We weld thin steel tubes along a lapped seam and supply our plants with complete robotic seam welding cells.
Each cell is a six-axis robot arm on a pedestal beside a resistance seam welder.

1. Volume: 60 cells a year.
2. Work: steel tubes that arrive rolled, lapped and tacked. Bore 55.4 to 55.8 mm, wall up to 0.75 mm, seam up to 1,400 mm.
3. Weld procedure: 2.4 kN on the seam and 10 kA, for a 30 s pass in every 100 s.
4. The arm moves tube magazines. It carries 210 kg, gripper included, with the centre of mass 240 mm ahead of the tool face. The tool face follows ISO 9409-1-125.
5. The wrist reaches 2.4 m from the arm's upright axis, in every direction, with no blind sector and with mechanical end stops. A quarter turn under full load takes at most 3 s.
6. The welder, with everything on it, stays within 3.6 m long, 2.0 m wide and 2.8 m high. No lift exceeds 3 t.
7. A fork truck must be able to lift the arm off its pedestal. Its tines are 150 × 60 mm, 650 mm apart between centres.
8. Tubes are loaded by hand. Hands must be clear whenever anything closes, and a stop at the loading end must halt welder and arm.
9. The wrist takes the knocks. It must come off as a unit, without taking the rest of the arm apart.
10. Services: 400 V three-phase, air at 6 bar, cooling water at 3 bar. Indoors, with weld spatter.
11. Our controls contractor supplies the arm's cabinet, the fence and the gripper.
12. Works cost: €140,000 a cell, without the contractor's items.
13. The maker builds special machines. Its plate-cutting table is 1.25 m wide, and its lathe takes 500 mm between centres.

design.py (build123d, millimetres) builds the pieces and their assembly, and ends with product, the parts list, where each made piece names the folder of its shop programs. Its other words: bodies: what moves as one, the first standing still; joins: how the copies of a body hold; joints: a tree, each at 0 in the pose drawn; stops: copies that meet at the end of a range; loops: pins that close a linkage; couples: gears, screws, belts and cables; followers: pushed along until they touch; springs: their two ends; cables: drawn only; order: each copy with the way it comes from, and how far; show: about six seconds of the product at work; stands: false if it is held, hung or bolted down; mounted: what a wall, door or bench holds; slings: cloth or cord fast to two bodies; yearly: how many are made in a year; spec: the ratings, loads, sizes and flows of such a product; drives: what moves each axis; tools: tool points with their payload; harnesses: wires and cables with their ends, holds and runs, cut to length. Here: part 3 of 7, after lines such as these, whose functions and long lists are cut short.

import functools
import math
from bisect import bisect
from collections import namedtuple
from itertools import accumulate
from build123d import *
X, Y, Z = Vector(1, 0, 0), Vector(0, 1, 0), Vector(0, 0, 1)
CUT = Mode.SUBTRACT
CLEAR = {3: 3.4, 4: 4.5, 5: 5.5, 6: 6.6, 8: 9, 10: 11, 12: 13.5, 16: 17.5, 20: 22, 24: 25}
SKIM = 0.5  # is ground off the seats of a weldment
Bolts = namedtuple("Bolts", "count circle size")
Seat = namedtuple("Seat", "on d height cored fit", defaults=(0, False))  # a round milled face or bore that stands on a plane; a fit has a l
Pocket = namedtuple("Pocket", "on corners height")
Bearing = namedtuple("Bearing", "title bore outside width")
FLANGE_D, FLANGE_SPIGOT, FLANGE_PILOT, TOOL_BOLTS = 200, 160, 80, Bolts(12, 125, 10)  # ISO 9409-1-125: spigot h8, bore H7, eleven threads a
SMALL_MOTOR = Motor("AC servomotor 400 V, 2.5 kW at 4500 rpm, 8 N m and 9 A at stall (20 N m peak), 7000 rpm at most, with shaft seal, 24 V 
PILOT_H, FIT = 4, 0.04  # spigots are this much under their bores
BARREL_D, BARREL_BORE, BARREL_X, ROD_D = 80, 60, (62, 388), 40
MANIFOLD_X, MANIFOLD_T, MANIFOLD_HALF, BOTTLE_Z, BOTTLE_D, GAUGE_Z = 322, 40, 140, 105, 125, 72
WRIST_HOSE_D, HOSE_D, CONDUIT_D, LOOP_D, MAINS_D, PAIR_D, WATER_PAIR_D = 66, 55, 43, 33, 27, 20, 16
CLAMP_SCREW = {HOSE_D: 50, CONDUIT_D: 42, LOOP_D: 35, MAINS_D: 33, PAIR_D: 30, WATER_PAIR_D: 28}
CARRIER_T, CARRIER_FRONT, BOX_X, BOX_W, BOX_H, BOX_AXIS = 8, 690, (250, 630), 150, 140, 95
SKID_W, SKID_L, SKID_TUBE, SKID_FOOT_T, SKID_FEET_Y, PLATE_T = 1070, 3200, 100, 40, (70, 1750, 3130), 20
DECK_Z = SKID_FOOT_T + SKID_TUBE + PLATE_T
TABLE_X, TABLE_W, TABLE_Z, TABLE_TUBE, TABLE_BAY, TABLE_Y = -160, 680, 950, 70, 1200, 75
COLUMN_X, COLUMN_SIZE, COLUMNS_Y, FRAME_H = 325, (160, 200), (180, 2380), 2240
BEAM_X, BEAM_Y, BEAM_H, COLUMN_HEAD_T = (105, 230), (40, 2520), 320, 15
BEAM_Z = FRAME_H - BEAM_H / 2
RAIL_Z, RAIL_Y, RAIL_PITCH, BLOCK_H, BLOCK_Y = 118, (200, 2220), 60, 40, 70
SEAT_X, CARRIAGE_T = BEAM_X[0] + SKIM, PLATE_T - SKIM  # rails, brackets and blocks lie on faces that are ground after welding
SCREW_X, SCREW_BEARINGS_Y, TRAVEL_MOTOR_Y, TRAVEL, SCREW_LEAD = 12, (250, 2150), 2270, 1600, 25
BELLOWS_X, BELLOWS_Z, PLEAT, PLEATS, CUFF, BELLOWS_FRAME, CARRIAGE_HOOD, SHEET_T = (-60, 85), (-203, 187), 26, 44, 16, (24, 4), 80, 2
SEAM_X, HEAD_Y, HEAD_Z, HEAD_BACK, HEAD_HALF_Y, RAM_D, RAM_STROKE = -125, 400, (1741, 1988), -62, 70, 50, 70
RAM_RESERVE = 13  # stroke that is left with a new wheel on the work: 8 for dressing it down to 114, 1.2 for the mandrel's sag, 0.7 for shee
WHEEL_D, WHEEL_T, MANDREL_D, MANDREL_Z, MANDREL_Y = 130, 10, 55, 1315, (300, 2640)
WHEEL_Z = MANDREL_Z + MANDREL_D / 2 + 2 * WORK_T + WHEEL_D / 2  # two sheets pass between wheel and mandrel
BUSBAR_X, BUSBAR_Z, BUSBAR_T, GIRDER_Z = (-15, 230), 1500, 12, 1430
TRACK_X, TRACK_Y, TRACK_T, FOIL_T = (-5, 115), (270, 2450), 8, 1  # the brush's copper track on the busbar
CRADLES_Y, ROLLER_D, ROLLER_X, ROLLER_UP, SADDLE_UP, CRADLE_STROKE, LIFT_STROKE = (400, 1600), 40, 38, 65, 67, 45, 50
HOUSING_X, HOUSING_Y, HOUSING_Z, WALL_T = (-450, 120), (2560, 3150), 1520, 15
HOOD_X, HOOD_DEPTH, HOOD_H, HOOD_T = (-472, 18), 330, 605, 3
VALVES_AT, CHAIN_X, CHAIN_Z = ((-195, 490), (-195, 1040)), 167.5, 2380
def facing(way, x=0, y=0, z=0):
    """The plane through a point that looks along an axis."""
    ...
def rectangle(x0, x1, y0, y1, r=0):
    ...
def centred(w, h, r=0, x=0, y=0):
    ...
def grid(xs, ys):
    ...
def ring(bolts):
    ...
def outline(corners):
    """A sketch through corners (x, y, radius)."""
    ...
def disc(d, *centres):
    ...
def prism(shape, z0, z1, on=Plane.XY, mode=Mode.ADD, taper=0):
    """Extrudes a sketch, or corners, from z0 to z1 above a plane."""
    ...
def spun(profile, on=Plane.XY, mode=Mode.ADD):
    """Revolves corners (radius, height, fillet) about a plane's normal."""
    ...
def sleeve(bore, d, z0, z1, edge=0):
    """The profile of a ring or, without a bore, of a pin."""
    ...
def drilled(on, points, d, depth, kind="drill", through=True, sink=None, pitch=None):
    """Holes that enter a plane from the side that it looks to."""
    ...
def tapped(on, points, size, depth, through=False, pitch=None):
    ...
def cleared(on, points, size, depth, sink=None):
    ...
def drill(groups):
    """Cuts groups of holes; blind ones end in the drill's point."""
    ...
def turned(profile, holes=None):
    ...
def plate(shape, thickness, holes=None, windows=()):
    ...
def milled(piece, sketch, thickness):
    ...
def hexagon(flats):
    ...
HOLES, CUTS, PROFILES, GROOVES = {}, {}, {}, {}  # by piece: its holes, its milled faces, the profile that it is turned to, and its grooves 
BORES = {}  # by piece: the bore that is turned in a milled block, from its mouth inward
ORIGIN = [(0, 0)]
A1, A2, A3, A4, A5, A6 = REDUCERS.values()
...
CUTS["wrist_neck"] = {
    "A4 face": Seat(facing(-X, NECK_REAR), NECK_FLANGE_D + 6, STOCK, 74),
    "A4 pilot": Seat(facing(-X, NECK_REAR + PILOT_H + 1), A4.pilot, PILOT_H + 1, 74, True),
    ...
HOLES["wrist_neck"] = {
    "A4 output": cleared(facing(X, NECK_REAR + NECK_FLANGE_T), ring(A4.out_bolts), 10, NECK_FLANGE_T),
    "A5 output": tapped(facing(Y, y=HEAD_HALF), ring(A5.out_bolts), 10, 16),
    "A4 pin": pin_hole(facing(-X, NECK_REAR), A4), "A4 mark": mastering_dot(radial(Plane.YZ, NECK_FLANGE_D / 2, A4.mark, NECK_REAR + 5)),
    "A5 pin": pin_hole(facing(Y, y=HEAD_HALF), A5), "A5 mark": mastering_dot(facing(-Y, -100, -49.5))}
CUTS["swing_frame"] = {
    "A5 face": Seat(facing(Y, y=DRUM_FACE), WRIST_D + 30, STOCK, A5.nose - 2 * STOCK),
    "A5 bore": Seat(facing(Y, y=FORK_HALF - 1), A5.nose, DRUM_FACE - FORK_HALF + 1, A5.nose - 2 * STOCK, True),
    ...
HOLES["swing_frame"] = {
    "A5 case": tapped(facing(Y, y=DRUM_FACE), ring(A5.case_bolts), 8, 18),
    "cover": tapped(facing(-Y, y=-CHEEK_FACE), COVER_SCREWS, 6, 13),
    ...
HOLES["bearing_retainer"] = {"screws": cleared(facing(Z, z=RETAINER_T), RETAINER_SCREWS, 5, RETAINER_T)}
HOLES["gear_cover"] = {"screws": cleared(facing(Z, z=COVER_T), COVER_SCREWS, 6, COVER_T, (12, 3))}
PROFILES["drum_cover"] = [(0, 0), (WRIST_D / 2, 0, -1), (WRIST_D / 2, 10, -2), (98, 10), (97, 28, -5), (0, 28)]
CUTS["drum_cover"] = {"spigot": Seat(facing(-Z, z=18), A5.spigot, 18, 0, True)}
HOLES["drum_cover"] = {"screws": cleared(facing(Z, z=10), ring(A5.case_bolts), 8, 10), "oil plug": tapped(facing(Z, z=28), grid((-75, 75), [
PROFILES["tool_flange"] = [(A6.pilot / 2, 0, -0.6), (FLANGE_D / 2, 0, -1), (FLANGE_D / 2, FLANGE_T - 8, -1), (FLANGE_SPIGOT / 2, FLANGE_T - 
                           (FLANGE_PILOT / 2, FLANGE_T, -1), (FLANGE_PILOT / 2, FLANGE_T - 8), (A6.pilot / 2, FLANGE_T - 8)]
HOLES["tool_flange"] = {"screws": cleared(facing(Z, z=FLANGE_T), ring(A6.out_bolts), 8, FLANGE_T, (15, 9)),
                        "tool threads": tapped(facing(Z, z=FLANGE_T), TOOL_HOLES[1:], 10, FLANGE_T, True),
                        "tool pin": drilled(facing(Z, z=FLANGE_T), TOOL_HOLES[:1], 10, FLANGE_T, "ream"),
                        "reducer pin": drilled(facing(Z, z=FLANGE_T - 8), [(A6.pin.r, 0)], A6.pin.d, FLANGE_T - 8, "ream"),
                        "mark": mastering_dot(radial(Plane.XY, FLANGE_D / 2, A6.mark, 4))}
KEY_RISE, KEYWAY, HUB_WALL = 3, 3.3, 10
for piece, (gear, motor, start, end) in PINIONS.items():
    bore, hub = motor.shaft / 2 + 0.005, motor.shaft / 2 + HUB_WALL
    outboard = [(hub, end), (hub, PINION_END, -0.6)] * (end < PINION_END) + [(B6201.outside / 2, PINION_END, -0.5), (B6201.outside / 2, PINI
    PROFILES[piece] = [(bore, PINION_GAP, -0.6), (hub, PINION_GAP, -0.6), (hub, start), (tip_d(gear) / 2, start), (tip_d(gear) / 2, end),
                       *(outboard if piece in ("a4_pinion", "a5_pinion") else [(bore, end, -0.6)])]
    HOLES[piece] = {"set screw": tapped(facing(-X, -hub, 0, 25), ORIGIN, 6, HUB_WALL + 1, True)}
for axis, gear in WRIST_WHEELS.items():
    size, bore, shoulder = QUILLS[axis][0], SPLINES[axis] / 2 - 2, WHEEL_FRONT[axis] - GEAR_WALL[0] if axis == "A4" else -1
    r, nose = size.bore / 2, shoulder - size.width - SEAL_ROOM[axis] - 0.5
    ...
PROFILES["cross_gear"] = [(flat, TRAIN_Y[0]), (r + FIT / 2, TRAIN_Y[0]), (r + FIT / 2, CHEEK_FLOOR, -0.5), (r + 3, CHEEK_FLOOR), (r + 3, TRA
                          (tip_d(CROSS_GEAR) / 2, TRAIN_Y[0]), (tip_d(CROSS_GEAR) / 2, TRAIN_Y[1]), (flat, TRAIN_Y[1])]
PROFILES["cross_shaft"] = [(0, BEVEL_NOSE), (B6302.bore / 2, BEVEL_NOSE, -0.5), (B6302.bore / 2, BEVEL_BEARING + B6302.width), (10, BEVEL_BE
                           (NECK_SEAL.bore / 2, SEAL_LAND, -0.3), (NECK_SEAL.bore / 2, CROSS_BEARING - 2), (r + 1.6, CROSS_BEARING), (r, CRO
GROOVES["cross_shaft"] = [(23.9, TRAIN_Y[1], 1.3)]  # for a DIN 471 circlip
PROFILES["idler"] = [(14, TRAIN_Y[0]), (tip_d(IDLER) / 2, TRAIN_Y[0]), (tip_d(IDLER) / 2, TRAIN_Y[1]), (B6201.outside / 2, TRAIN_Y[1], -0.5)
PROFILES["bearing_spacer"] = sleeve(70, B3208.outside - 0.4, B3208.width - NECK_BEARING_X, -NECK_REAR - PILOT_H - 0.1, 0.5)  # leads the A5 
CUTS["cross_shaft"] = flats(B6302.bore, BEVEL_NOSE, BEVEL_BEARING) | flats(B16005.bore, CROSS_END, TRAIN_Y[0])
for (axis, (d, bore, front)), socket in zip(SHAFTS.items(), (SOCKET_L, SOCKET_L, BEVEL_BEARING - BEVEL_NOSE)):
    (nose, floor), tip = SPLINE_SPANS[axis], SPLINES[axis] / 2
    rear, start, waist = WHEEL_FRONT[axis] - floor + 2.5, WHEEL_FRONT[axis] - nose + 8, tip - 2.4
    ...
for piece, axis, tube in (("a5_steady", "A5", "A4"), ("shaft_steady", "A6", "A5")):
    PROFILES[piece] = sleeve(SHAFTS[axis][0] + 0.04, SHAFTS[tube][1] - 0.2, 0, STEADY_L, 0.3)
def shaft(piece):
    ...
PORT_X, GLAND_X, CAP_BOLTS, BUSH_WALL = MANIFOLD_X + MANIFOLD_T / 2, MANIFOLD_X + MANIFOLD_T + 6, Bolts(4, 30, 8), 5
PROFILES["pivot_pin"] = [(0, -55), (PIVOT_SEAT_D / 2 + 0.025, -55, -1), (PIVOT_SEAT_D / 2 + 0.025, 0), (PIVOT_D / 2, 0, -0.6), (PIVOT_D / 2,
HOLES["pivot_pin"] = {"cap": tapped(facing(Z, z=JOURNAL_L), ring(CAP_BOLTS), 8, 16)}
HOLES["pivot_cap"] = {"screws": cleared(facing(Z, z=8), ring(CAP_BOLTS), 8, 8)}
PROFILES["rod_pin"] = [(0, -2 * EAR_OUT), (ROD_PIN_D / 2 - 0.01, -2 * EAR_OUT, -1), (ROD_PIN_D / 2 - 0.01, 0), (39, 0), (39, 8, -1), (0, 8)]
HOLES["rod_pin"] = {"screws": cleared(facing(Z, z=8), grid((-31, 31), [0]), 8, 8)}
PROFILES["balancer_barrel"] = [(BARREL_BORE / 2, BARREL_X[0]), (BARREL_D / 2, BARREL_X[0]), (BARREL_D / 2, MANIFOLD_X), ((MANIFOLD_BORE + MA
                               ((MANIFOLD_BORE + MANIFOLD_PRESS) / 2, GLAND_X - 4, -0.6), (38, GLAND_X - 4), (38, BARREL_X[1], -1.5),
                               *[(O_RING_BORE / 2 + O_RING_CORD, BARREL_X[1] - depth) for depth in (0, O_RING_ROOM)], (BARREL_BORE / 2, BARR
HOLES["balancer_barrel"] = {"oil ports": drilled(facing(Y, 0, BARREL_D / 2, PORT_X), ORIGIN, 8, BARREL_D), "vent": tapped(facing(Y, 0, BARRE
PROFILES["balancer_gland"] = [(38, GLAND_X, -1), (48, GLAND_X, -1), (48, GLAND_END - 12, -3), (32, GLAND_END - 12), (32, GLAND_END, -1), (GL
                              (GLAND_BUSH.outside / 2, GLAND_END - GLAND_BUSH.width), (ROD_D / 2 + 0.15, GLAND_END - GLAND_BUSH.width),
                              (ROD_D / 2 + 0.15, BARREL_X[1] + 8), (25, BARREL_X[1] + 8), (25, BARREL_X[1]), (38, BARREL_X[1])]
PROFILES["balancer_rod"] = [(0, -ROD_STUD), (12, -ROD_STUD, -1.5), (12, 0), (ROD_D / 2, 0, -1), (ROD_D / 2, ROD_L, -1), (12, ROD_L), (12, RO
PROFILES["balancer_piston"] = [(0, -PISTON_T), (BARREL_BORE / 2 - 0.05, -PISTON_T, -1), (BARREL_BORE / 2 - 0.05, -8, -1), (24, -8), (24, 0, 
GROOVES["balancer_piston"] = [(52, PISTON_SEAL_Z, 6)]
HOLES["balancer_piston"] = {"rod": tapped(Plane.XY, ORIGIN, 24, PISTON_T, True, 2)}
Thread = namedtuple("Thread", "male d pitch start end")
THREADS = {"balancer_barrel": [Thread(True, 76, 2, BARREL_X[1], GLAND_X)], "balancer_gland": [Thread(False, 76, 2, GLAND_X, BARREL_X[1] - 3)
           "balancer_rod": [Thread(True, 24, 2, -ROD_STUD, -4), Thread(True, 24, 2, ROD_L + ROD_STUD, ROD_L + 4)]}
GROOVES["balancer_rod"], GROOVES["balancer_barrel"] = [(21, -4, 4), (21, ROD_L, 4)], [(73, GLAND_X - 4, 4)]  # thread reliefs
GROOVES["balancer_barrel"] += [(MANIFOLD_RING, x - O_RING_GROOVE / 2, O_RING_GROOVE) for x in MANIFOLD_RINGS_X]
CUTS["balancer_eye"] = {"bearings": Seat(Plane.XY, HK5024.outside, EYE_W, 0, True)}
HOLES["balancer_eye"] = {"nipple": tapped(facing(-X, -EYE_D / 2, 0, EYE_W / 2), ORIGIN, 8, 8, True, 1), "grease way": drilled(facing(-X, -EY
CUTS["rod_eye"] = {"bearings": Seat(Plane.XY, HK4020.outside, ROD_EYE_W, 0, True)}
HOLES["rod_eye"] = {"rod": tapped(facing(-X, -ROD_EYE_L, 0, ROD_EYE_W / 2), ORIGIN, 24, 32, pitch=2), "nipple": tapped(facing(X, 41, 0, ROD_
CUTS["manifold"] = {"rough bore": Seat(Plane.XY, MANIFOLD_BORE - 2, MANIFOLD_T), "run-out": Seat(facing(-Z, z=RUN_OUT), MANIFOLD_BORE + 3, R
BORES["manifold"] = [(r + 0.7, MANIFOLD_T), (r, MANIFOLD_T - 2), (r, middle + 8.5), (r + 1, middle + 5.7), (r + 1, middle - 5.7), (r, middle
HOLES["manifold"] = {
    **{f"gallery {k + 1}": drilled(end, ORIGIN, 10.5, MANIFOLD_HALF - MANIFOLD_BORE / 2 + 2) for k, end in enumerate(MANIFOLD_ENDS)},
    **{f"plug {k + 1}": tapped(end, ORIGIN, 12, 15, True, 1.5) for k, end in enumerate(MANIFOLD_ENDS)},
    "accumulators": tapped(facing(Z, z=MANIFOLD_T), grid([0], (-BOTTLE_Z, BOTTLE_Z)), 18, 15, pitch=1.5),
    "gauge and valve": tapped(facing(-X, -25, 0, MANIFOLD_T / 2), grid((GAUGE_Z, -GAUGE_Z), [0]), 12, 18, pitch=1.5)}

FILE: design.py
def make_accumulator():
    r = BOTTLE_D / 2
    with BuildPart() as bottle:
        spun([(3, -12), (9, -12, -1), (9, 0), (15, 0), (15, 26), (r, 44, 58), (r, 104), (r + 1, 105), (r + 1, 111), (r, 112), (r, 172, 58), (16, 190), (16, 202, -2), (0, 202),
              (0, 186), (r - 5, 168, 54), (r - 5, 48, 54), (3, 31)])  # two shells and their weld seam
        prism(outline(hexagon(41)) - disc(6), 0, 16)
    return bottle.part


def make_gauge():
    with BuildPart() as gauge:
        spun([(0, -10), (6, -10, -1), (6, 12), (31.5, 12, 3), (31.5, 40, -1), (28, 40), (28, 37), (0, 37)])
        prism(hexagon(17), 0, 12)
    return gauge.part


def make_fill_valve():
    with BuildPart() as valve:
        spun([(0, -10), (6, -10, -1), (6, 8), (10, 8), (10, 30, 3), (0, 30)])
        prism(hexagon(17), 0, 8)
    return valve.part


def make_breather():
    return turned([(1, -6), (2.5, -6, -0.4), (2.5, 0), (4, 0), (4, 14), (10, 14), (10, 30, 3), (0, 30), (0, 20), (1, 20)])


def make_rod_bellows():
    folds = [(36 if k % 2 else 27, 6 + 7 * k) for k in range(1, 9)]
    return turned([(31.2, -11), (35, -11), (35, 4), *folds, (23, 70), (ROD_D / 2 + 0.3, 70), *[(r - 3, z) for r, z in folds[::-1]], (31.2, 3)])


# ---------------------------------------------------------------- holders of the cable set and the hose package
BOX_SCREWS = grid((BOX_X[0] + 30, BOX_X[1] - 30), (-BOX_W / 2 - 10, BOX_W / 2 + 10))
CLAMP_FOOT, CLAMP_RISE = 8, 14
CARRIER_CLAMPS = {"elbow": (CONDUIT_D, 330, -120), "branch": (CONDUIT_D, 330, 120), "hose in": (HOSE_D, 690, -120)}  # bore, x, y; they hang under the carrier
MEDIA_SCREWS, HOSE_OUT_AT, CARRIER_TIE_AT, SWIVEL_BOLTS = grid((550, 630), [122]), (150, 325), (-140, 170), Bolts(4, 148, 6)
HOLES["hose_carrier"] = {
    "screws": cleared(facing(Z, z=CARRIER_T), CARRIER_SCREWS, 10, CARRIER_T),
    "box and clamps": tapped(facing(Z, z=CARRIER_T), BOX_SCREWS + MEDIA_SCREWS + [(x + s * CLAMP_SCREW[d], y) for d, x, y in CARRIER_CLAMPS.values() for s in (1, -1)], 8, CARRIER_T, True),
    "swivel": tapped(facing(Z, *HOSE_OUT_AT, CARRIER_T), ring(SWIVEL_BOLTS), 6, CARRIER_T, True)}
TRUNK_CLAMP_AT, TIE_AT, REAR_CLAMP_AT = (-345, 95), (-345, 235), (-490, 0)
HOLES["cable_bracket"] = {"screws": cleared(facing(Z, z=CARRIER_T), BRACKET_SCREWS, 10, CARRIER_T),
                          "clamps": tapped(facing(Z, z=CARRIER_T), [(x, y + s * CLAMP_SCREW[d]) for d, (x, y) in ((HOSE_D, REAR_CLAMP_AT), (CONDUIT_D, TRUNK_CLAMP_AT)) for s in (1, -1)], 8, CARRIER_T, True)}
SWIVEL_AT, COUPLING_AT, COUPLING_Z, FLANGE_ARM_T, COLLAR_D, COLLAR_LUG, COLLAR_SLIT = (290, 0), (158, -74), (-47, 54), 12, 226, 18, 3
ON_LUG = Plane(Rot(Z=A6.mark) * facing(Y, COLLAR_D / 2 + 9, COLLAR_LUG, FLANGE_ARM_T / 2).location)
HOLES["flange_arm"] = {"screw": cleared(ON_LUG, ORIGIN, 6, COLLAR_LUG), "thread": tapped(ON_LUG.offset(-COLLAR_LUG), ORIGIN, 6, COLLAR_LUG, True),
                       "swivel": tapped(facing(Z, *SWIVEL_AT, FLANGE_ARM_T), ring(SWIVEL_BOLTS), 6, FLANGE_ARM_T, True),
                       "coupling": tapped(facing(Z, *COUPLING_AT, FLANGE_ARM_T), grid((-25, 25), [52]), 6, FLANGE_ARM_T, True)}
TWIN_HOLDER = ((CONDUIT_D, 40), (HOSE_D, 125))  # bore, height over its foot


def tie_slots(x, y):
    return [centred(14, 8, 2, x, y + side * 15) for side in (1, -1)]


def make_hose_carrier():
    return plate([(-165, -50, 15), (230, -50, 15), (270, -142, 15), (755, -142, 15), (755, -98, 15), (CARRIER_FRONT, -60, 15), (CARRIER_FRONT, 142, 15), (238, 142, 20), (238, 413, 80),
                  (62, 413, 80), (62, 50, 20), (-115, 50, 20), (-115, 200, 15), (-165, 200, 15)], CARRIER_T, HOLES["hose_carrier"], [disc(113, HOSE_OUT_AT), *tie_slots(*CARRIER_TIE_AT)])


def make_cable_bracket():
    return plate([(-515, -70, 10), (-420, -70, 10), (-400, 36, 20), (-320, 36, 10), (-320, 265, 10), (-370, 265, 10), (-370, 150, 20), (-450, 70, 20), (-515, 70, 10)],
                 CARRIER_T, HOLES["cable_bracket"], tie_slots(*TIE_AT))


def make_flange_arm():
    """A slit collar on the tool flange's rim, which leaves the flange's face, spigot and holes to the tool."""
    arm = outline([(0, -36), (200, -36, 20), (235, -88, 60), (378, -88, 86), (378, 88, 86), (235, 88, 60), (200, 36, 20), (0, 36)])
    lugs, slit = (Rot(Z=A6.mark) * outline(rectangle(0, COLLAR_D / 2 + out, -half, half, r)) for out, half, r in ((20, COLLAR_LUG, 3), (30, COLLAR_SLIT / 2, 0)))
    return plate(disc(COLLAR_D) + arm + lugs, FLANGE_ARM_T, HOLES["flange_arm"], [disc(FLANGE_D), slit, disc(113, SWIVEL_AT)])


def make_hose_clamp(bore):
    """A hinged clamp: the hose runs along x."""
    with BuildPart() as clamp:
        prism(centred(36, 2 * CLAMP_SCREW[bore] + 22, 8), 0, CLAMP_FOOT)
        prism(centred(36, bore), 0, bore / 2)
        prism(disc(bore + 24, (0, bore / 2 + CLAMP_RISE)), -18, 18, Plane.YZ)
        prism(disc(bore, (0, bore / 2 + CLAMP_RISE)), -18, 18, Plane.YZ, CUT)
        prism(disc(CLEAR[8], *grid([0], (-CLAMP_SCREW[bore], CLAMP_SCREW[bore]))), 0, CLAMP_FOOT, mode=CUT)
    return clamp.part


def make_twin_holder():
    with BuildPart() as holder:
        prism(centred(84, 40, 8), 0, 8)
        prism(centred(32, 30), 0, TWIN_HOLDER[1][1])
        for bore, height in TWIN_HOLDER:
            prism(disc(bore + 22, (0, height)), -16, 16, Plane.YZ)
            prism(disc(bore, (0, height)), -16, 16, Plane.YZ, CUT)
        prism(disc(CLEAR[8], *grid((-30, 30), [0])), 0, 8, mode=CUT)
    return holder.part


def make_return_box():
    """It draws the wrist's hose back by a spring."""
    with BuildPart() as box:
        prism([(-BOX_W / 2, 0), (BOX_W / 2, 0), (BOX_W / 2, BOX_H, -28), (-BOX_W / 2, BOX_H, -28)], *BOX_X, Plane.YZ)
        prism(rectangle(*BOX_X, -BOX_W / 2 - 20, BOX_W / 2 + 20, 10), 0, CLAMP_FOOT)
        prism(centred(BOX_W - 8, BOX_H - 8, -28, y=BOX_H / 2), BOX_X[0] + 30, BOX_X[1] - 30, Plane.YZ, CUT)
        prism(disc(WRIST_HOSE_D, (0, BOX_AXIS)), *BOX_X, Plane.YZ, CUT)
        prism(disc(CLEAR[8], *BOX_SCREWS), 0, CLAMP_FOOT, mode=CUT)
    return box.part

def make_media_block():
    """The A3 interface, where the two halves of the hose package meet."""
    with BuildPart() as block:
        prism([(106, 0), (146, 0), (146, -300), (154, -300), (154, CLAMP_FOOT, 8), (106, CLAMP_FOOT)], 530, 650, Plane.YZ)
        prism(rectangle(520, 660, 154, 275, 8), -310, -220)
        prism(rectangle(530, 650, 215, 300, 6), -345, -310)
        prism(disc(CLEAR[8], *MEDIA_SCREWS), 0, CLAMP_FOOT, mode=CUT)
    return block.part


def make_hose_swivel():
    with BuildPart() as swivel:
        spun([(WRIST_HOSE_D / 2, -50), (52, -50, 14), (56, 0), (84, 0), (84, 6), (62, 6), (62, 52, 8), (44, 56), (44, 74, 3), (WRIST_HOSE_D / 2, 74)])
        prism(disc(CLEAR[6], *ring(SWIVEL_BOLTS)), 0, 6, mode=CUT)
    return swivel.part


def make_tool_coupling():
    with BuildPart() as coupling:
        prism(rectangle(-36, 36, 0, 62, 5), 0, 6)
        prism(rectangle(-45, 45, -60, 26, 8), *COUPLING_Z)
        prism(disc(CLEAR[6], *grid((-25, 25), [52])), 0, 6, mode=CUT)
    return coupling.part


def make_coupling_cover():
    with BuildPart() as cover:
        prism([(-74, -52, 30), (0, -88, 40), (74, -52, 30), (74, 70, 45), (-74, 70, 45)], 20, 66, Plane.XZ)
        fillet(cover.edges().filter_by(Plane.XZ), 12)
        prism(rectangle(-45, 45, *COUPLING_Z), 0, 80, Plane.XZ, CUT)
    return cover.part


def make_fitting(size):
    with BuildPart() as fitting:
        spun([(3, -size), (size / 2, -size, -0.6), (size / 2, 0), (size / 2 + 2, 0), (size / 2 + 2, 22, -1), (3, 22)])
        prism(outline(hexagon(size + 5)) - disc(6), 0, 6)
    return fitting.part


# ---------------------------------------------------------------- welder: skid, table, columns and beam
Tube = namedtuple("Tube", "w h wall length")
LEG_Z = DECK_Z + PLATE_T
TUBES = {"skid_rail": Tube(SKID_TUBE, SKID_TUBE, 5, SKID_L), "skid_tie": Tube(SKID_TUBE, SKID_TUBE, 5, SKID_W - 2 * SKID_TUBE),
         "table_leg": Tube(TABLE_TUBE, TABLE_TUBE, 4, TABLE_Z - PLATE_T - LEG_Z), "table_tie": Tube(TABLE_TUBE, TABLE_TUBE, 4, TABLE_W - 2 * TABLE_TUBE),
         "table_rail": Tube(TABLE_TUBE, TABLE_TUBE, 4, TABLE_BAY - TABLE_TUBE), "column": Tube(*COLUMN_SIZE, 8, FRAME_H - LEG_Z - 10),
         "girder": Tube(SKID_TUBE, SKID_TUBE, 8, COLUMNS_Y[1] - COLUMNS_Y[0] - COLUMN_SIZE[1])}
LEGS_X, LEGS_Y = [TABLE_X + s * (TABLE_W - TABLE_TUBE) / 2 for s in (-1, 1)], [TABLE_Y + k * TABLE_BAY for k in range(3)]
PAD_SCREW, COLUMN_SCREWS = (-14, -55), grid((-45, 180), (-135, 135))
HOUSING_SCREWS = grid((HOUSING_X[0] - 25, HOUSING_X[1] + 25), (HOUSING_Y[0] + 50, HOUSING_Y[1] - 50))
DECK_SCREWS = ([(x + s * PAD_SCREW[0], y + t * PAD_SCREW[1]) for x, s in zip(LEGS_X, (1, -1)) for y, t in zip(LEGS_Y[::2], (1, -1))]
               + [(COLUMN_X + u, y + v) for y in COLUMNS_Y for u, v in COLUMN_SCREWS] + HOUSING_SCREWS)
ON_PLATE, VALVE_SCREWS = facing(Z, z=PLATE_T), grid([0], (-36, 36))
HOLES["front_deck"] = {"frames": tapped(ON_PLATE, [p for p in DECK_SCREWS if p[1] < SKID_L / 2], 16, PLATE_T, True),
                       "valves": tapped(ON_PLATE, [(x + u, y + v) for x, y in VALVES_AT for u, v in VALVE_SCREWS], 6, PLATE_T, True)}
HOLES["rear_deck"] = {"frames": tapped(ON_PLATE, [p for p in DECK_SCREWS if p[1] > SKID_L / 2], 16, PLATE_T, True)}
HOLES["table_pad"] = {"screw": cleared(ON_PLATE, [PAD_SCREW], 16, PLATE_T)}
HOLES["column_foot"] = {"screws": cleared(ON_PLATE, COLUMN_SCREWS, 16, PLATE_T)}
LIFT_SCREWS, POSTS, GUIDE_SCREWS = grid((-32, 32), (-32, 32)), grid((-100, 100), (-200, 200)), grid((-55, 55), (-75, 75))
COLUMN_FACE, STAY, STAY_Y, STAY_T, STAY_FLANGE, STAY_SCREWS = COLUMN_X - COLUMN_SIZE[0] / 2, (150, 215), -40, 12, (44, 6), {"foot": (80, 134), "back": (112, 198)}
SLOT_RAIL, SLOT_RAIL_X, SLOT_SCREWS_Y, T_NUT_Y = (42, 32), 152, range(TABLE_Y + 150, LEGS_Y[2], 420), -230
for flange, places in STAY_SCREWS.items():
    HOLES[f"stay_{flange}"] = {"screws": cleared(facing(Z, z=STAY_FLANGE[1]), grid(places, [0]), 8, STAY_FLANGE[1])}
HOLES["column"] = {"stay": tapped(Plane((-COLUMN_SIZE[0] / 2, STAY_Y - STAY_FLANGE[0] / 2, TABLE_Z - LEG_Z), Z, -X), grid(STAY_SCREWS["back"], [0]), 8, TUBES["column"].wall, True)}
HOLES["table_top"] = {"posts": tapped(ON_PLATE, [(SEAM_X + u, y + v) for y in CRADLES_Y for u, v in POSTS], 12, PLATE_T, True),
                      "stays": tapped(ON_PLATE, [(COLUMN_FACE - u, y + STAY_Y - STAY_FLANGE[0] / 2) for y in COLUMNS_Y for u in STAY_SCREWS["foot"]], 8, PLATE_T, True),
                      "slot rails": tapped(ON_PLATE, grid((SEAM_X - SLOT_RAIL_X, SEAM_X + SLOT_RAIL_X), SLOT_SCREWS_Y), 6, PLATE_T, True),
                      "cylinders": cleared(ON_PLATE, [(SEAM_X + u, y + v) for y in CRADLES_Y for u, v in LIFT_SCREWS], 8, PLATE_T)}
# The beam's plates are drawn with x along the seam and y up from its middle.
BEAM_SCREWS, COVER_Y = grid((-120, 120), (-120, 120)), (2290, 2480)
RAIL_SCREWS_Y = range(RAIL_Y[0] + 20, RAIL_Y[1], RAIL_PITCH)
LIMITS_Y, LIMIT_Z, LIMIT_SCREWS, CHORD_WINDOWS_Y = (HEAD_Y - 120, HEAD_Y + TRAVEL + 120), -35, grid([0], (-23, 23)), (620, 1200, 1780)
HOLES["column_head"] = {"screws": cleared(facing(Z, z=COLUMN_HEAD_T), BEAM_SCREWS, 16, COLUMN_HEAD_T)}
HOLES["beam_back"] = {"columns": tapped(ON_PLATE, [(y + u, v) for y in COLUMNS_Y for u, v in BEAM_SCREWS], 16, PLATE_T, True)}
HOLES["beam_front"] = {
    "rails": tapped(facing(-Z), grid(RAIL_SCREWS_Y, (-RAIL_Z, RAIL_Z)), 6, PLATE_T, True),
    "limit switches": tapped(facing(-Z, y=LIMIT_Z), [(y, v) for y in LIMITS_Y for _, v in LIMIT_SCREWS], 4, 10), "cable": drilled(facing(-Z, y=LIMIT_Z), [(CHORD_WINDOWS_Y[2], 0)], 25, PLATE_T),
    **{f"cover {k + 1}": tapped(facing(way, 0, way.Y * BEAM_H / 2, PLATE_T / 2), grid(COVER_Y, [0]), 6, 14) for k, way in enumerate((Y, -Y))},
    **{f"end {k + 1}": tapped(facing(way, y, 0, PLATE_T / 2), grid((-145, 145), [0]), 6, 14) for k, (way, y) in enumerate(zip((-X, X), BEAM_Y))}}


def box_tube(piece):
    w, h, wall, length = TUBES[piece]
    return plate(centred(w, h, 2 * wall), length, HOLES.get(piece), [centred(w - 2 * wall, h - 2 * wall, wall)])


def make_skid_rail():
    return box_tube("skid_rail")


def make_skid_tie():
    return box_tube("skid_tie")


def make_table_leg():
    return box_tube("table_leg")


def make_table_tie():
    return box_tube("table_tie")


def make_table_rail():
    return box_tube("table_rail")


def make_column():
    return box_tube("column")


def make_girder():
    return box_tube("girder")


def make_skid_foot():
    return plate(rectangle(-SKID_TUBE, 115, -80, 80, 5), SKID_FOOT_T, HOLES["skid_foot"])


HOLES["skid_foot"] = {"anchor": cleared(facing(Z, z=SKID_FOOT_T), [(70, 0)], 20, SKID_FOOT_T)}


def make_foot_gusset():
    return plate([(0, 0), (110, 0), (110, 30), (25, 115), (0, 115)], 12)


def make_front_deck():
    return plate(rectangle(-SKID_W / 2, SKID_W / 2, 0, SKID_L / 2), PLATE_T, HOLES["front_deck"], [disc(55, (0, 730))])


def make_rear_deck():
    return plate(rectangle(-SKID_W / 2, SKID_W / 2, SKID_L / 2, SKID_L), PLATE_T, HOLES["rear_deck"], [disc(55, WATER_WAY)])


def make_table_pad():
    return plate(rectangle(-TABLE_TUBE / 2, 115, -TABLE_Y, 50), PLATE_T, HOLES["table_pad"])


def make_table_top():
    return plate(centred(TABLE_W, 2 * TABLE_BAY + TABLE_TUBE, 2, TABLE_X, LEGS_Y[1]), PLATE_T, HOLES["table_top"], [disc(30, *grid([SEAM_X], CRADLES_Y))])


def make_column_foot():
    return plate(rectangle(-COLUMN_SIZE[0] / 2, SKID_W / 2 - COLUMN_X, -160, 160, 4), PLATE_T, HOLES["column_foot"])


def make_column_gusset():
    return plate([(0, 0), (125, 0), (125, 150), (25, 580), (0, 580)], 12)


def make_column_cap():
    return plate(centred(*COLUMN_SIZE, 16), 10)


def make_column_head():
    return plate(rectangle(-140, 140, -BEAM_H / 2 - 90, BEAM_H / 2 - 15, 4), COLUMN_HEAD_T, HOLES["column_head"])


def make_table_stay():
    return plate([(0, 0), (0, STAY[1]), (-20, STAY[1]), (-STAY[0], 20), (-STAY[0], 0)], STAY_T)


def make_stay_foot():
    return plate(rectangle(STAY_FLANGE[1], STAY[0], -STAY_FLANGE[0] / 2, STAY_FLANGE[0] / 2), STAY_FLANGE[1], HOLES["stay_foot"])


def make_stay_back():
    return plate(rectangle(0, STAY[1], -STAY_FLANGE[0] / 2, STAY_FLANGE[0] / 2), STAY_FLANGE[1], HOLES["stay_back"])


def t_slot(play):
    """DIN 650, size 14."""
    side = [(12 - play, 10 + play), (12 - play, 20), (7 - play / 4, 20), (7 - play / 4, SLOT_RAIL[1] - 4 * play)]
    return side + [(-x, z) for x, z in side[::-1]]


def make_slot_rail():
    with BuildPart() as rail:
        prism(outline(centred(*SLOT_RAIL, y=SLOT_RAIL[1] / 2)) - outline(t_slot(0)), TABLE_TUBE / 2 - LEGS_Y[0], -TABLE_TUBE / 2 - LEGS_Y[2], Plane.XZ)
        prism(disc(CLEAR[6], *grid([0], SLOT_SCREWS_Y)), 0, 10, mode=CUT)
    return rail.part


def make_t_nut():
    with BuildPart() as nut:
        prism(t_slot(1), -11, 11, Plane.XZ)
        prism(disc(8), 0, SLOT_RAIL[1], mode=CUT)
    return nut.part


def make_beam_front():
    with BuildPart() as front:
        prism(rectangle(*BEAM_Y, -BEAM_H / 2, BEAM_H / 2), 0, PLATE_T)
        for seat in BEAM_SEATS:
            prism(rectangle(*seat), 0, SKIM, mode=CUT)
        drill(HOLES["beam_front"])
    return front.part


def make_beam_back():
    return plate(rectangle(*BEAM_Y, -BEAM_H / 2, BEAM_H / 2), PLATE_T, HOLES["beam_back"])


def make_beam_chord():
    return plate(rectangle(BEAM_X[0] + PLATE_T, BEAM_X[1] - PLATE_T, *BEAM_Y), 12, HOLES["beam_chord"], [centred(40, 130, 10, sum(BEAM_X) / 2, y) for y in CHORD_WINDOWS_Y])


def make_beam_end():
    return plate(rectangle(BEAM_X[0] + PLATE_T, BEAM_X[1] - PLATE_T, 12 - BEAM_H / 2, BEAM_H / 2 - 12), 12)


# ---------------------------------------------------------------- welder: travel
Fold = namedtuple("Fold", "line thickness start end radius", defaults=(None,))  # a bent sheet: its outer line, which turns left, and where it starts and ends along z
FOLDS = {"travel_cover": Fold([(BEAM_X[0] + PLATE_T - 4, BEAM_H / 2 + 2), (-56, BEAM_H / 2 + 2), (-56, 48)], SHEET_T, sum(COVER_Y) / 2 - BEAM_Y[1], BEAM_Y[1] - sum(COVER_Y) / 2),
         "carriage_hood": Fold([(BELLOWS_X[1], BELLOWS_Z[1] + SHEET_T), (HEAD_BACK, BELLOWS_Z[1] + SHEET_T), (HEAD_BACK, BELLOWS_Z[0] - SHEET_T), (BELLOWS_X[1], BELLOWS_Z[0] - SHEET_T)],
                               SHEET_T, -CARRIAGE_HOOD, CARRIAGE_HOOD),
         "chain_bracket": Fold([(CHAIN_X + 48, CHAIN_Z), (HEAD_BACK - 10, CHAIN_Z), (HEAD_BACK - 10, BEAM_Z + 45)], 8, -22, 22),
         "housing_shell": Fold([(HOUSING_X[1] + 2, HOUSING_Y[0]), (HOUSING_X[1] + 2, HOUSING_Y[1]), (sum(HOUSING_X) / 2 + 1, HOUSING_Y[1])], 2, DECK_Z + WALL_T, HOUSING_Z - 1),
         "hood_front": Fold([(HOOD_X[0], HOOD_DEPTH), (HOOD_X[0], 0), (HOOD_X[1], 0), (HOOD_X[1], HOOD_DEPTH)], HOOD_T, 0, HOOD_H),
         "hood_back": Fold([(2 * HOOD_T + 1, 0), (HOOD_DEPTH, 0), (HOOD_DEPTH, HOOD_H), (2 * HOOD_T + 1, HOOD_H)], HOOD_T, HOOD_X[0] + HOOD_T, HOOD_X[1] - HOOD_T)}
HOLES["travel_cover"] = {"screws": cleared(facing(Y, BEAM_X[0] + PLATE_T / 2, BEAM_H / 2 + 2), [(0, y - sum(COVER_Y) / 2) for y in COVER_Y], 6, 2)}
BELLOWS_SCREWS = grid((BELLOWS_X[0] + 12, 0, 60), (BELLOWS_Z[0] + 12, BELLOWS_Z[1] - 12)) + grid([BELLOWS_X[0] + 12], (-100, 85))
BELLOWS_Y, BELLOWS_PLATE_SCREWS = (BEAM_Y[0], TRAVEL_MOTOR_Y - PLATE_T - SHEET_T), grid([-30], (-56, 56)) + grid([68], (-38, 38))
ON_SHEET = facing(Z, z=SHEET_T)
HOLES["cover_end"] = {"screws": cleared(ON_SHEET, grid([BEAM_X[0] + PLATE_T / 2], (-145, 145)), 6, SHEET_T), "bellows": cleared(ON_SHEET, BELLOWS_SCREWS, 4, SHEET_T)}
HOLES["bellows_plate"] = {"screws": cleared(facing(Z, SCREW_X, 0, SHEET_T), BELLOWS_PLATE_SCREWS, 6, SHEET_T), "bellows": HOLES["cover_end"]["bellows"]}
BELLOWS_HOLES = [tapped(facing(way, z=-y), [(x, z * way.Z) for x, z in BELLOWS_SCREWS], 4, BELLOWS_FRAME[1], True) for y, way in zip(BELLOWS_Y, (Z, -Z))]
CHAIN_CLAMP_Y, RAM_VALVE_AT, BOOSTER_AT = 1340, (CHAIN_X, 900), (CHAIN_X, 750)
HOLES["beam_chord"] = {"clamps": tapped(facing(Z, z=12), grid((CHAIN_X - CLAMP_SCREW[LOOP_D], CHAIN_X + CLAMP_SCREW[LOOP_D]), [CHAIN_CLAMP_Y]), 8, 12, True),
                       "valve": tapped(facing(Z, *RAM_VALVE_AT, 12), VALVE_SCREWS, 6, 12, True), "booster": tapped(facing(Z, *BOOSTER_AT, 12), VALVE_SCREWS, 6, 12, True)}
HOLES["chain_bracket"] = {"clamp": tapped(facing(Y, CHAIN_X, CHAIN_Z), grid((-CLAMP_SCREW[LOOP_D], CLAMP_SCREW[LOOP_D]), [0]), 8, 8, True)}
BLOCK_SCREWS, NUT_BOLTS, NUT_BRACKET_Y, BRACKET_T = grid((-17.5, 17.5), (-17.5, 17.5)), Bolts(4, 51, 6), 50, 25
B6004 = Bearing("BEARING 6004", 20, 42, 12)
HOLES["carriage_plate"] = {"blocks": cleared(ON_PLATE, [(x + u, y + v) for x, y in grid((-BLOCK_Y, BLOCK_Y), (-RAIL_Z, RAIL_Z)) for u, v in BLOCK_SCREWS], 6, PLATE_T)}
HOLES["carriage_hood"] = {"head": cleared(facing(-X, HEAD_BACK), grid((-25, 25), (-NUT_BRACKET_Y, NUT_BRACKET_Y)), 10, SHEET_T)}
HOLES["nut_bracket"] = {"nut": tapped(facing(Z, z=BRACKET_T), ring(NUT_BOLTS), 6, BRACKET_T, True),
                        "head": tapped(facing(-X, HEAD_BACK + SHEET_T - SCREW_X, 0, BRACKET_T / 2), grid((-25, 25), [0]), 10, 23)}
CUTS["nut_bracket"] = {"nut": Seat(Plane.XY, 40, BRACKET_T, 0, True)}
CUTS["screw_bracket"] = {"way": Seat(Plane.XY, 34, BRACKET_T), "bearing": Seat(facing(Z, z=BRACKET_T - B6004.width), B6004.outside, B6004.width, 34, True)}
CUTS["motor_bracket"] = {"spigot": Seat(Plane.XY, SMALL_MOTOR.spigot, PLATE_T, 0, True)}
HOLES["motor_bracket"] = {"motor": tapped(ON_PLATE, ring(SMALL_MOTOR.bolts), 8, PLATE_T, True), "bellows plate": tapped(ON_PLATE, BELLOWS_PLATE_SCREWS, 6, PLATE_T, True)}
HOLES["screw_bracket"] = {"buffers": tapped(facing(Z, z=BRACKET_T), grid([37], (-32, 32)), 8, BRACKET_T, True)}  # the carriage meets them 14 past each end of its travel
BRACKETS = {"screw_bracket": (BRACKET_T, (SCREW_BEARINGS_Y[0] - BRACKET_T / 2, SCREW_BEARINGS_Y[1] + BRACKET_T / 2)), "motor_bracket": (PLATE_T, (TRAVEL_MOTOR_Y - PLATE_T / 2,))}
BRACKET_EAR, BRACKET_FOOT = 84, SEAT_X - SCREW_X
BEAM_SEATS = [(*BEAM_Y, z - 14, z + 14) for z in (-RAIL_Z, RAIL_Z)] + [(*ends, -RAIL_Z, RAIL_Z) for ends in ((SCREW_BEARINGS_Y[0] - 110, SCREW_BEARINGS_Y[0] + 2), (SCREW_BEARINGS_Y[1] - 2, TRAVEL_MOTOR_Y + 2))]
for piece, (thickness, places) in BRACKETS.items():
    HOLES.setdefault(piece, {})["screws"] = cleared(facing(-X, BRACKET_FOOT - 15, 0, thickness / 2), grid((-BRACKET_EAR, BRACKET_EAR), [0]), 10, 15)
    HOLES["beam_front"][piece.replace("_", " ")] = tapped(facing(-Z), grid(places, (-BRACKET_EAR, BRACKET_EAR)), 10, PLATE_T, True)
SCREW_END = TRAVEL_MOTOR_Y - SMALL_MOTOR.reach - 4


def bend_radius(thickness):
    return thickness * (1.5 if thickness > 5 else 1)


def folded(piece):
    line, t, start, end, radius = FOLDS[piece]
    ways = [(Vector(*b) - Vector(*a)).normalized() for a, b in zip(line, line[1:])]
    inward = [Z.cross(a + b) * (t / (1 + a.dot(b))) for a, b in zip([Vector(), *ways], [*ways, Vector()])]
    bent, r = [0 < k < len(line) - 1 for k in range(len(line))], radius or bend_radius(t)
    with BuildPart() as sheet:
        prism([(x, y, (r + t) * b) for (x, y), b in zip(line, bent)] + [(x + v.X, y + v.Y, r * b) for (x, y), v, b in zip(line, inward, bent)][::-1], start, end)
        drill(HOLES.get(piece, {}))
    return sheet.part


def make_travel_cover():
    return folded("travel_cover")


def make_carriage_hood():
    return folded("carriage_hood")


def bellows_section(inset, width):
    (back, lip), (low, high) = BELLOWS_X, BELLOWS_Z
    outer, inner = ([(lip, high - d), (back + d, high - d, -2), (back + d, low + d, -2), (lip, low + d)] for d in (inset, inset + width))
    return outline(outer + inner[::-1])


def bellows(end):
    """Pleated cloth, from its cuff in the carriage's hood to a frame at one end of the beam."""
    way = (-1, 1)[end]
    start, stop = HEAD_Y + way * CARRIAGE_HOOD, BELLOWS_Y[end] - way * BELLOWS_FRAME[1]
    step = (stop - start) / (2 * PLEATS)
    depth, width = math.sqrt(PLEAT ** 2 - step ** 2), 0.6 * PLEAT / abs(step)
    with BuildPart() as cloth:
        loft([Plane.XY.offset(-y) * bellows_section(inset, width) for y, inset in [(start - way * CUFF, 0), *[(start + k * step, depth * (k % 2)) for k in range(2 * PLEATS + 1)]]], ruled=True)
        prism(bellows_section(0, BELLOWS_FRAME[0]), -stop, -BELLOWS_Y[end])
        drill({"screws": BELLOWS_HOLES[end]})
    return cloth.part


def make_bellows_plate():
    return plate(rectangle(BELLOWS_X[0], BEAM_X[0] - 1, *BELLOWS_Z, 3), SHEET_T, HOLES["bellows_plate"], [disc(36, (SCREW_X, 0))])


def make_limit_switch():
    with BuildPart() as switch:
        prism(centred(30, 58, 3), 0, 5)
        prism(centred(30, 30, 2), 5, BLOCK_H - 6)
        prism(disc(CLEAR[4], *LIMIT_SCREWS), 0, 5, mode=CUT)
    return switch.part


def make_chain_bracket():
    return folded("chain_bracket")


def make_cover_end():
    (low, high), ear = BELLOWS_Z, BEAM_X[0] + PLATE_T
    return plate([(BELLOWS_X[0], low, 3), (BELLOWS_X[1], low, 3), (BELLOWS_X[1], -165), (ear, -165, 3), (ear, 165, 3), (BELLOWS_X[1], 165), (BELLOWS_X[1], high, 3), (BELLOWS_X[0], high, 3)], SHEET_T, HOLES["cover_end"])


def make_carriage_plate():
    with BuildPart() as carriage:
        prism(centred(2 * BLOCK_Y + 80, 2 * RAIL_Z + 60, 5), SKIM, PLATE_T)
        drill(HOLES["carriage_plate"])
    return carriage.part


def make_nut_bracket():
    return milled("nut_bracket", rectangle(HEAD_BACK + SHEET_T - SCREW_X, SEAT_X - BLOCK_H - CARRIAGE_T - SCREW_X, -40, 40), BRACKET_T)


def eared(nose, half):
    side = [(-nose, half, 5), (BRACKET_FOOT - 15, half, 9), (BRACKET_FOOT - 15, BRACKET_EAR + 14), (BRACKET_FOOT, BRACKET_EAR + 14)]
    return side + [(x, -y, *r) for x, y, *r in side[::-1]]


def make_screw_bracket():
    return milled("screw_bracket", eared(35, 55), BRACKET_T)


def make_motor_bracket():
    return milled("motor_bracket", eared(64, 64), PLATE_T)


def rail_section(play):
    side = [(11.5 + play, 0), (11.5 + play, 9), (8.3 + play, 12), (8.3 + play, 15), (11.5 + play, 18), (11.5 + play, 22 + play)]
    return side + [(-x, y) for x, y in side[::-1]]


RAIL_HOLES = cleared(facing(Z, z=22), grid(RAIL_SCREWS_Y, [0]), 6, 22, (11, 9))
BLOCK_HOLES = tapped(facing(Z, z=BLOCK_H), BLOCK_SCREWS, 6, 12)
NUT_HOLES = cleared(facing(Z, z=12), ring(NUT_BOLTS), 6, 12)


def make_guide_rail():
    with BuildPart() as rail:
        prism(rail_section(0), *RAIL_Y, Plane.YZ)
        drill({"screws": RAIL_HOLES})
    return rail.part


def make_guide_block():
    with BuildPart() as block:
        prism(centred(84, 48, 2), 5.5, BLOCK_H)
        prism(rail_section(0.05), -50, 50, Plane.YZ, CUT)
        drill({"screws": BLOCK_HOLES})
    return block.part


def make_ball_screw():
    near, far = SCREW_BEARINGS_Y
    return turned([(0, near - 14), (10, near - 14, -0.6), (10, near), (12.5, near), (12.5, far), (10, far), (10, SCREW_END, -0.6), (0, SCREW_END)])


def make_ball_nut():
    return turned([(12.55, -50), (20 - FIT / 2, -50, -0.6), (20 - FIT / 2, 0), (31, 0), (31, 12), (12.55, 12)], {"screws": NUT_HOLES})


def make_shaft_coupling():
    with BuildPart() as coupling:
        spun([(10, -28), (27, -28, -1), (27, 28, -1), (12, 28), (12, 2), (10, 2)])
        prism(rectangle(0, 12 + KEYWAY, -SMALL_MOTOR.key / 2, SMALL_MOTOR.key / 2), 2, 28, mode=CUT)
    return coupling.part


# ---------------------------------------------------------------- welder: head, drawn about the ram's axis
HEAD_REACH, HEAD_FRONT, HEAD_T, RAM_GUIDE_L = HEAD_BACK - SEAM_X - PLATE_T, -75, 15, 60
HOLES["head_back"] = {"screws": cleared(ON_PLATE, grid((-NUT_BRACKET_Y, NUT_BRACKET_Y), (BEAM_Z - 25, BEAM_Z + 25)), 10, PLATE_T)}
RAM_CYLINDER_SCREWS, REED_SWITCHES_Z, CHEEK_CLAMP_Z = grid((-25, 25), (-52, 52)), (48, 142), 1784
HEAD_COVER_X, HEAD_COVER_T, HEAD_COVER_SCREWS_Z = -62, 12, (1815, 1885)
HOLES["head_cheek"] = {"clamp": tapped(facing(Z, z=HEAD_T), grid((-CLAMP_SCREW[WATER_PAIR_D], CLAMP_SCREW[WATER_PAIR_D]), [CHEEK_CLAMP_Z]), 8, HEAD_T, True),
                       "cover": cleared(facing(Z, z=HEAD_T), grid([HEAD_COVER_X], HEAD_COVER_SCREWS_Z), 6, HEAD_T)}
HOLES["head_cover"] = {f"screws {k + 1}": tapped(facing(way, way.X * (HEAD_HALF_Y - HEAD_T), -HEAD_Z[0], HEAD_COVER_T / 2), grid(HEAD_COVER_SCREWS_Z, [0]), 6, 13) for k, way in enumerate((X, -X))}
HOLES["head_roof"] = {"cylinder": tapped(ON_PLATE, RAM_CYLINDER_SCREWS, 8, PLATE_T, True)}
CUTS["ram_guide"] = {"bush": Seat(Plane.XY, RAM_D + 2 * BUSH_WALL, RAM_GUIDE_L, 0, True)}
RAM_FLAT, RAM_KEY_T, RAM_KEY_SCREWS = 22, 10, grid((-20, 20), [42])  # a key bears on the ram's flat, against the brush's drag
HOLES["ram_guide"], HOLES["ram_key"] = {"key": tapped(facing(-Z), RAM_KEY_SCREWS, 6, 13)}, {"screws": cleared(facing(-Z), RAM_KEY_SCREWS, 6, RAM_KEY_T)}
SHOE_Z, HANGER_FOOT_T, SHOE_X, SHOE, LEAF_T, LEAF_PAD = BUSBAR_Z + BUSBAR_T + FOIL_T + TRACK_T, 20, TRACK_X[0] - SEAM_X - 3, (86, 240), 12, 18
SPRING_T, SPRING_LEAVES, SPRING_BEND_X, SPRING_SET, SPRING_TIP = 1.5, 3, 45, 16, SHOE_X + SHOE[0] / 2  # free, their tips stand lower by the set
LEAF_END = BUSBAR_X[0] - SEAM_X - 2  # the leaves end in the shoe's clamp, short of the busbar's edge
SPRING_FREE = round(math.degrees(SPRING_SET / (SPRING_TIP - SPRING_BEND_X)))
CURRENT_BLOCK, RAM_INSULATOR_T, RAM_FOOT_T, RAM_STUD = (72, 72, 60), 3, 20, 35
BLOCK_Z = SHOE_Z + LEAF_PAD + SPRING_LEAVES * SPRING_T
RAM_FOOT_Z = BLOCK_Z + CURRENT_BLOCK[2] + RAM_INSULATOR_T
RAM_Z, HANGER_H = (RAM_FOOT_Z + 2 + RAM_STUD, 1880), SHOE_Z - HANGER_FOOT_T - WHEEL_Z
FOLDS["brush_spring"] = Fold([(SPRING_TIP, LEAF_T + SPRING_T), (SPRING_BEND_X, LEAF_PAD + SPRING_T), (-CURRENT_BLOCK[0] / 2, LEAF_PAD + SPRING_T)], SPRING_T, -CURRENT_BLOCK[1] / 2, CURRENT_BLOCK[1] / 2, 4 * SPRING_T)

PROFILES["ram"] = [(0, -RAM_STUD), (12, -RAM_STUD, -1.5), (12, 0), (RAM_D / 2, 0, -1), (RAM_D / 2, RAM_Z[1] - RAM_Z[0], -1), (0, RAM_Z[1] - RAM_Z[0])]
THREADS["ram"], GROOVES["ram"] = [Thread(True, 24, 2, -RAM_STUD, -4)], [(21, -4, 4)]
HOLES["ram"] = {"piston rod": tapped(facing(Z, z=RAM_Z[1] - RAM_Z[0]), ORIGIN, 16, 28)}
CUTS["ram"] = {"flat": Pocket(Plane(Y * -RAM_FLAT, Z, -Y), rectangle(-12, HEAD_Z[0] - RAM_Z[0] + RAM_RESERVE + 3, -28, 28, 11), RAM_D / 2 - RAM_FLAT)}
CLAMP_SCREWS, SHOE_SCREWS, RAM_FOOT_SCREWS, HANGER_X, HANGER_T = grid((-19, 19), (18, 48)), grid([-2], (-22, 22)), grid((-27, 27), (-14, 14)), 16, 44
HOLES["current_block"] = {"ram foot": tapped(facing(Z, z=CURRENT_BLOCK[2]), RAM_FOOT_SCREWS, 6, 17), "lug screws": tapped(facing(-Y, y=-CURRENT_BLOCK[1] / 2), CLAMP_SCREWS, 8, 14),
                          "shoe": tapped(facing(-Z), SHOE_SCREWS, 10, 25)}
HOLES["ram_foot"] = {"ram": tapped(facing(Z, z=RAM_FOOT_T), ORIGIN, 24, RAM_FOOT_T, True, 2), "bushes": drilled(facing(Z, z=RAM_FOOT_T), RAM_FOOT_SCREWS, 8, RAM_FOOT_T)}
HOLES["ram_insulator"] = {"screws": cleared(facing(Z, z=RAM_INSULATOR_T), RAM_FOOT_SCREWS, 6, RAM_INSULATOR_T)}
HOLES["brush_spring"] = {"screws": cleared(facing(Y, y=LEAF_PAD + SPRING_T), SHOE_SCREWS, 10, SPRING_T)}
# The wheel is screwed to an axle that turns with it. Two bearings with ceramic balls carry the force and no current; the current crosses a slit silver cone,
# which a wave spring wedges between axle and hanger, and which carries no force
HANGER_HALF, HANGER_DROP, HANGER_SCREWS_X, HANGER_SCREWS_Y, FOOT_RELIEF = 50, 38, 33, (-30, 0, 30), (45, 6)
B6810, B6805 = Bearing("sealed hybrid ceramic deep-groove ball bearing 6810", 50, 65, 7), Bearing("sealed hybrid ceramic deep-groove ball bearing 6805", 25, 37, 7)
CONTACT_D, CONTACT_Z, CONTACT_SLITS, CONE_Z, CONE_SLOPE, WEB_BORE = 46, (10, 32.5), 12, (9, 35), 0.25, 33  # z from the hanger's face
WAVE_SPRING, WAVES, HANGER_END = (57, 64.4, 0.8), 3, HANGER_X + HANGER_T


def cone_r(z):
    return B6810.outside / 2 - CONE_SLOPE * (z - CONE_Z[0])


BORES["wheel_hanger"] = [(B6810.outside / 2 + 0.5, 0), (B6810.outside / 2, 0.5), *[(cone_r(z), z) for z in CONE_Z], (WEB_BORE / 2, CONE_Z[1])]
CUTS["wheel_hanger"] = {"rough bore": Seat(Plane.XY, WEB_BORE, HANGER_T), "rear bearing": Seat(facing(Z, z=HANGER_T - B6805.width), B6805.outside, B6805.width, WEB_BORE, True)}
CUTS["hanger_foot"] = {"room for the leaves": Pocket(facing(Z, z=HANGER_FOOT_T - FOOT_RELIEF[1]), rectangle(FOOT_RELIEF[0], HANGER_END + 20, -HANGER_HALF - 14, HANGER_HALF + 14, 11), FOOT_RELIEF[1])}
HOLES["hanger_foot"] = {"screws": cleared(facing(-Z), SHOE_SCREWS, 10, HANGER_FOOT_T),
                        "hanger": cleared(facing(Z, z=HANGER_FOOT_T), grid([HANGER_SCREWS_X], HANGER_SCREWS_Y), 8, HANGER_FOOT_T, (19, 10.5))}
# Water runs through the hanger, its head and a lance in the axle, plays on the wheel's back, and returns beside the way it came
WATER_Z, PORT_R, PORT_RING, WATER_HEAD, WATER_HEAD_Z = 33, 34, (7, 1.5), (36, 16), 10
HANGER_BACK, WATER_PORTS, FACE_PORTS, WATER_HEAD_SCREWS = facing(X, HANGER_HALF, 0, WATER_Z), grid((0, 66), [0]), grid((-PORT_R, PORT_R), [0]), grid((-43, 43), (-11, 11))
HANGER_RISER, WATER_HEAD_ENDS = facing(Y, -PORT_R, HANGER_H, WATER_Z), [facing(way, way.X * HANGER_HALF, 0, WATER_HEAD_Z) for way in (X, -X)]
HOLES["wheel_hanger"] = {"ports": drilled(facing(Z, z=HANGER_T), FACE_PORTS, 6, HANGER_T - WATER_Z + 2, through=False, sink=(PORT_RING[0] + 2 * PORT_RING[1], 1.15)),
                         "water head": tapped(facing(Z, z=HANGER_T), WATER_HEAD_SCREWS, 5, 12),
                         "cross way": drilled(HANGER_BACK, WATER_PORTS[1:], 8, HANGER_HALF + PORT_R, through=False), "riser": drilled(HANGER_RISER, ORIGIN, 9, HANGER_H + 2, through=False),
                         "fittings": tapped(HANGER_BACK, WATER_PORTS, 10, 14, pitch=1), "water plug": tapped(HANGER_RISER, ORIGIN, 10, 13, True, 1),
                         "foot": tapped(facing(Y, 0, HANGER_H, HANGER_SCREWS_X - HANGER_X), grid(HANGER_SCREWS_Y, [0]), 8, 16)}
HUB_D, SPIGOT_D, WHEEL_BOLTS, WHEEL_WEB, LANCE_D, LANCE_TIP, LANCE_WAY = 84, 44, Bolts(6, 66, 6), 2.5, 18, 7, 5.5
WATER_CORD, WHEEL_RING, LANCE_RINGS = 1.5, (41.6, 1.8, 2), [(15.4, z, 2) for z in (12, 18)]
PROFILES["electrode_wheel"] = sleeve(0, WHEEL_D, -WHEEL_T / 2, WHEEL_T / 2, 2.5)
CUTS["electrode_wheel"] = {"water chamber": Seat(facing(Z, z=WHEEL_WEB - WHEEL_T / 2), SPIGOT_D, WHEEL_T - WHEEL_WEB, 0, True)}
HOLES["electrode_wheel"] = {"screws": cleared(facing(-Z, z=-WHEEL_T / 2), ring(WHEEL_BOLTS), 6, WHEEL_T, (13.5, 0))}
PROFILES["wheel_axle"] = [(LANCE_D / 2, LANCE_TIP), (16, LANCE_TIP), (16, 0, -0.5), ((SPIGOT_D - FIT) / 2, 0, -0.5), ((SPIGOT_D - FIT) / 2, WHEEL_T / 2), (HUB_D / 2, WHEEL_T / 2, -0.5),
                          (HUB_D / 2, HANGER_X - 0.5, -0.5), (26.5, HANGER_X - 0.5), (26.5, HANGER_X), (B6810.bore / 2, HANGER_X), (B6810.bore / 2, HANGER_X + B6810.width, -0.5),
                          (CONTACT_D / 2, HANGER_X + B6810.width), (CONTACT_D / 2, HANGER_X + CONE_Z[1] - 0.5, -0.5), (14, HANGER_X + CONE_Z[1] - 0.5), (14, HANGER_END - B6805.width),
                          (B6805.bore / 2, HANGER_END - B6805.width), (B6805.bore / 2, HANGER_END + 3, -0.5), (LANCE_D / 2 + 0.7, HANGER_END + 3), (LANCE_D / 2, HANGER_END + 1)]
GROOVES["wheel_axle"] = [WHEEL_RING, (23.9, HANGER_END, 1.3)]
HOLES["wheel_axle"] = {"wheel": tapped(facing(-Z, z=WHEEL_T / 2), ring(WHEEL_BOLTS), 6, HANGER_X - 0.5 - WHEEL_T / 2, True)}
PROFILES["water_lance"], GROOVES["water_lance"] = sleeve(0, LANCE_D - 0.1, LANCE_TIP, HANGER_END + WATER_HEAD[1], 0.5), LANCE_RINGS
HOLES["water_lance"] = {"ways": drilled(facing(-Z, z=LANCE_TIP), grid((-3.4, 3.4), [0]), LANCE_WAY, HANGER_END + WATER_HEAD_Z + 1 - LANCE_TIP, through=False),
                        **{f"port {k + 1}": drilled(facing(way, way.X * LANCE_D / 2, 0, HANGER_END + WATER_HEAD_Z), ORIGIN, 6, 5.6, through=False) for k, way in enumerate((X, -X))}}
CUTS["water_head"] = {"recess": Seat(facing(-Z, z=4), 32.5, 4)}
HOLES["water_head"] = {"screws": cleared(facing(Z, z=WATER_HEAD[1]), WATER_HEAD_SCREWS, 5, WATER_HEAD[1], (10, 5.5)), "ports": drilled(facing(-Z), FACE_PORTS, 6, WATER_HEAD_Z, through=False),
                       "lance": drilled(facing(Z, z=WATER_HEAD[1]), ORIGIN, LANCE_D, WATER_HEAD[1], "ream"), "weep hole": drilled(facing(-Y, 0, -WATER_HEAD[0] / 2, 2), ORIGIN, 2, 3),
                       **{f"way {k + 1}": drilled(end, ORIGIN, 7, HANGER_HALF - LANCE_D / 2 + 2) for k, end in enumerate(WATER_HEAD_ENDS)},
                       **{f"water plug {k + 1}": tapped(end, ORIGIN, 8, 11, True, 1) for k, end in enumerate(WATER_HEAD_ENDS)}}


def make_head_back():
    return plate(rectangle(-HEAD_HALF_Y - 45, HEAD_HALF_Y + 45, HEAD_Z[0], BEAM_Z + 45, 3), PLATE_T, HOLES["head_back"])


def make_head_cheek():
    return plate([(HEAD_FRONT, HEAD_Z[0], -18), (HEAD_REACH, HEAD_Z[0]), (HEAD_REACH, HEAD_Z[1] - PLATE_T), (HEAD_FRONT, HEAD_Z[1] - PLATE_T)], HEAD_T, HOLES["head_cheek"])


def make_head_rib():
    return plate([(HEAD_REACH, 0), (HEAD_REACH, 44), (HEAD_REACH - 12, 44), (-55, 8), (-55, 0)], 12)


def make_head_roof():
    return plate(rectangle(HEAD_FRONT + 12, HEAD_REACH, -HEAD_HALF_Y, HEAD_HALF_Y), PLATE_T, HOLES["head_roof"], [disc(30)])


def make_ram_guide():
    return milled("ram_guide", rectangle(-55, HEAD_REACH, HEAD_T - HEAD_HALF_Y, HEAD_HALF_Y - HEAD_T), RAM_GUIDE_L)


def make_head_cover():
    return milled("head_cover", rectangle(HEAD_T - HEAD_HALF_Y, HEAD_HALF_Y - HEAD_T, 18, HEAD_Z[1] - HEAD_Z[0] - PLATE_T - 1), HEAD_COVER_T)


def make_ram():
    return shaft("ram")


def make_ram_key():
    return milled("ram_key", rectangle(-30, 30, -52, -RAM_FLAT - 0.05, 2), RAM_KEY_T)


def make_ram_foot():
    return milled("ram_foot", centred(*CURRENT_BLOCK[:2], 3), RAM_FOOT_T)


def make_ram_insulator():
    return plate(centred(*CURRENT_BLOCK[:2], 3), RAM_INSULATOR_T, HOLES["ram_insulator"])


def make_current_block():
    return milled("current_block", centred(*CURRENT_BLOCK[:2], 3), CURRENT_BLOCK[2])
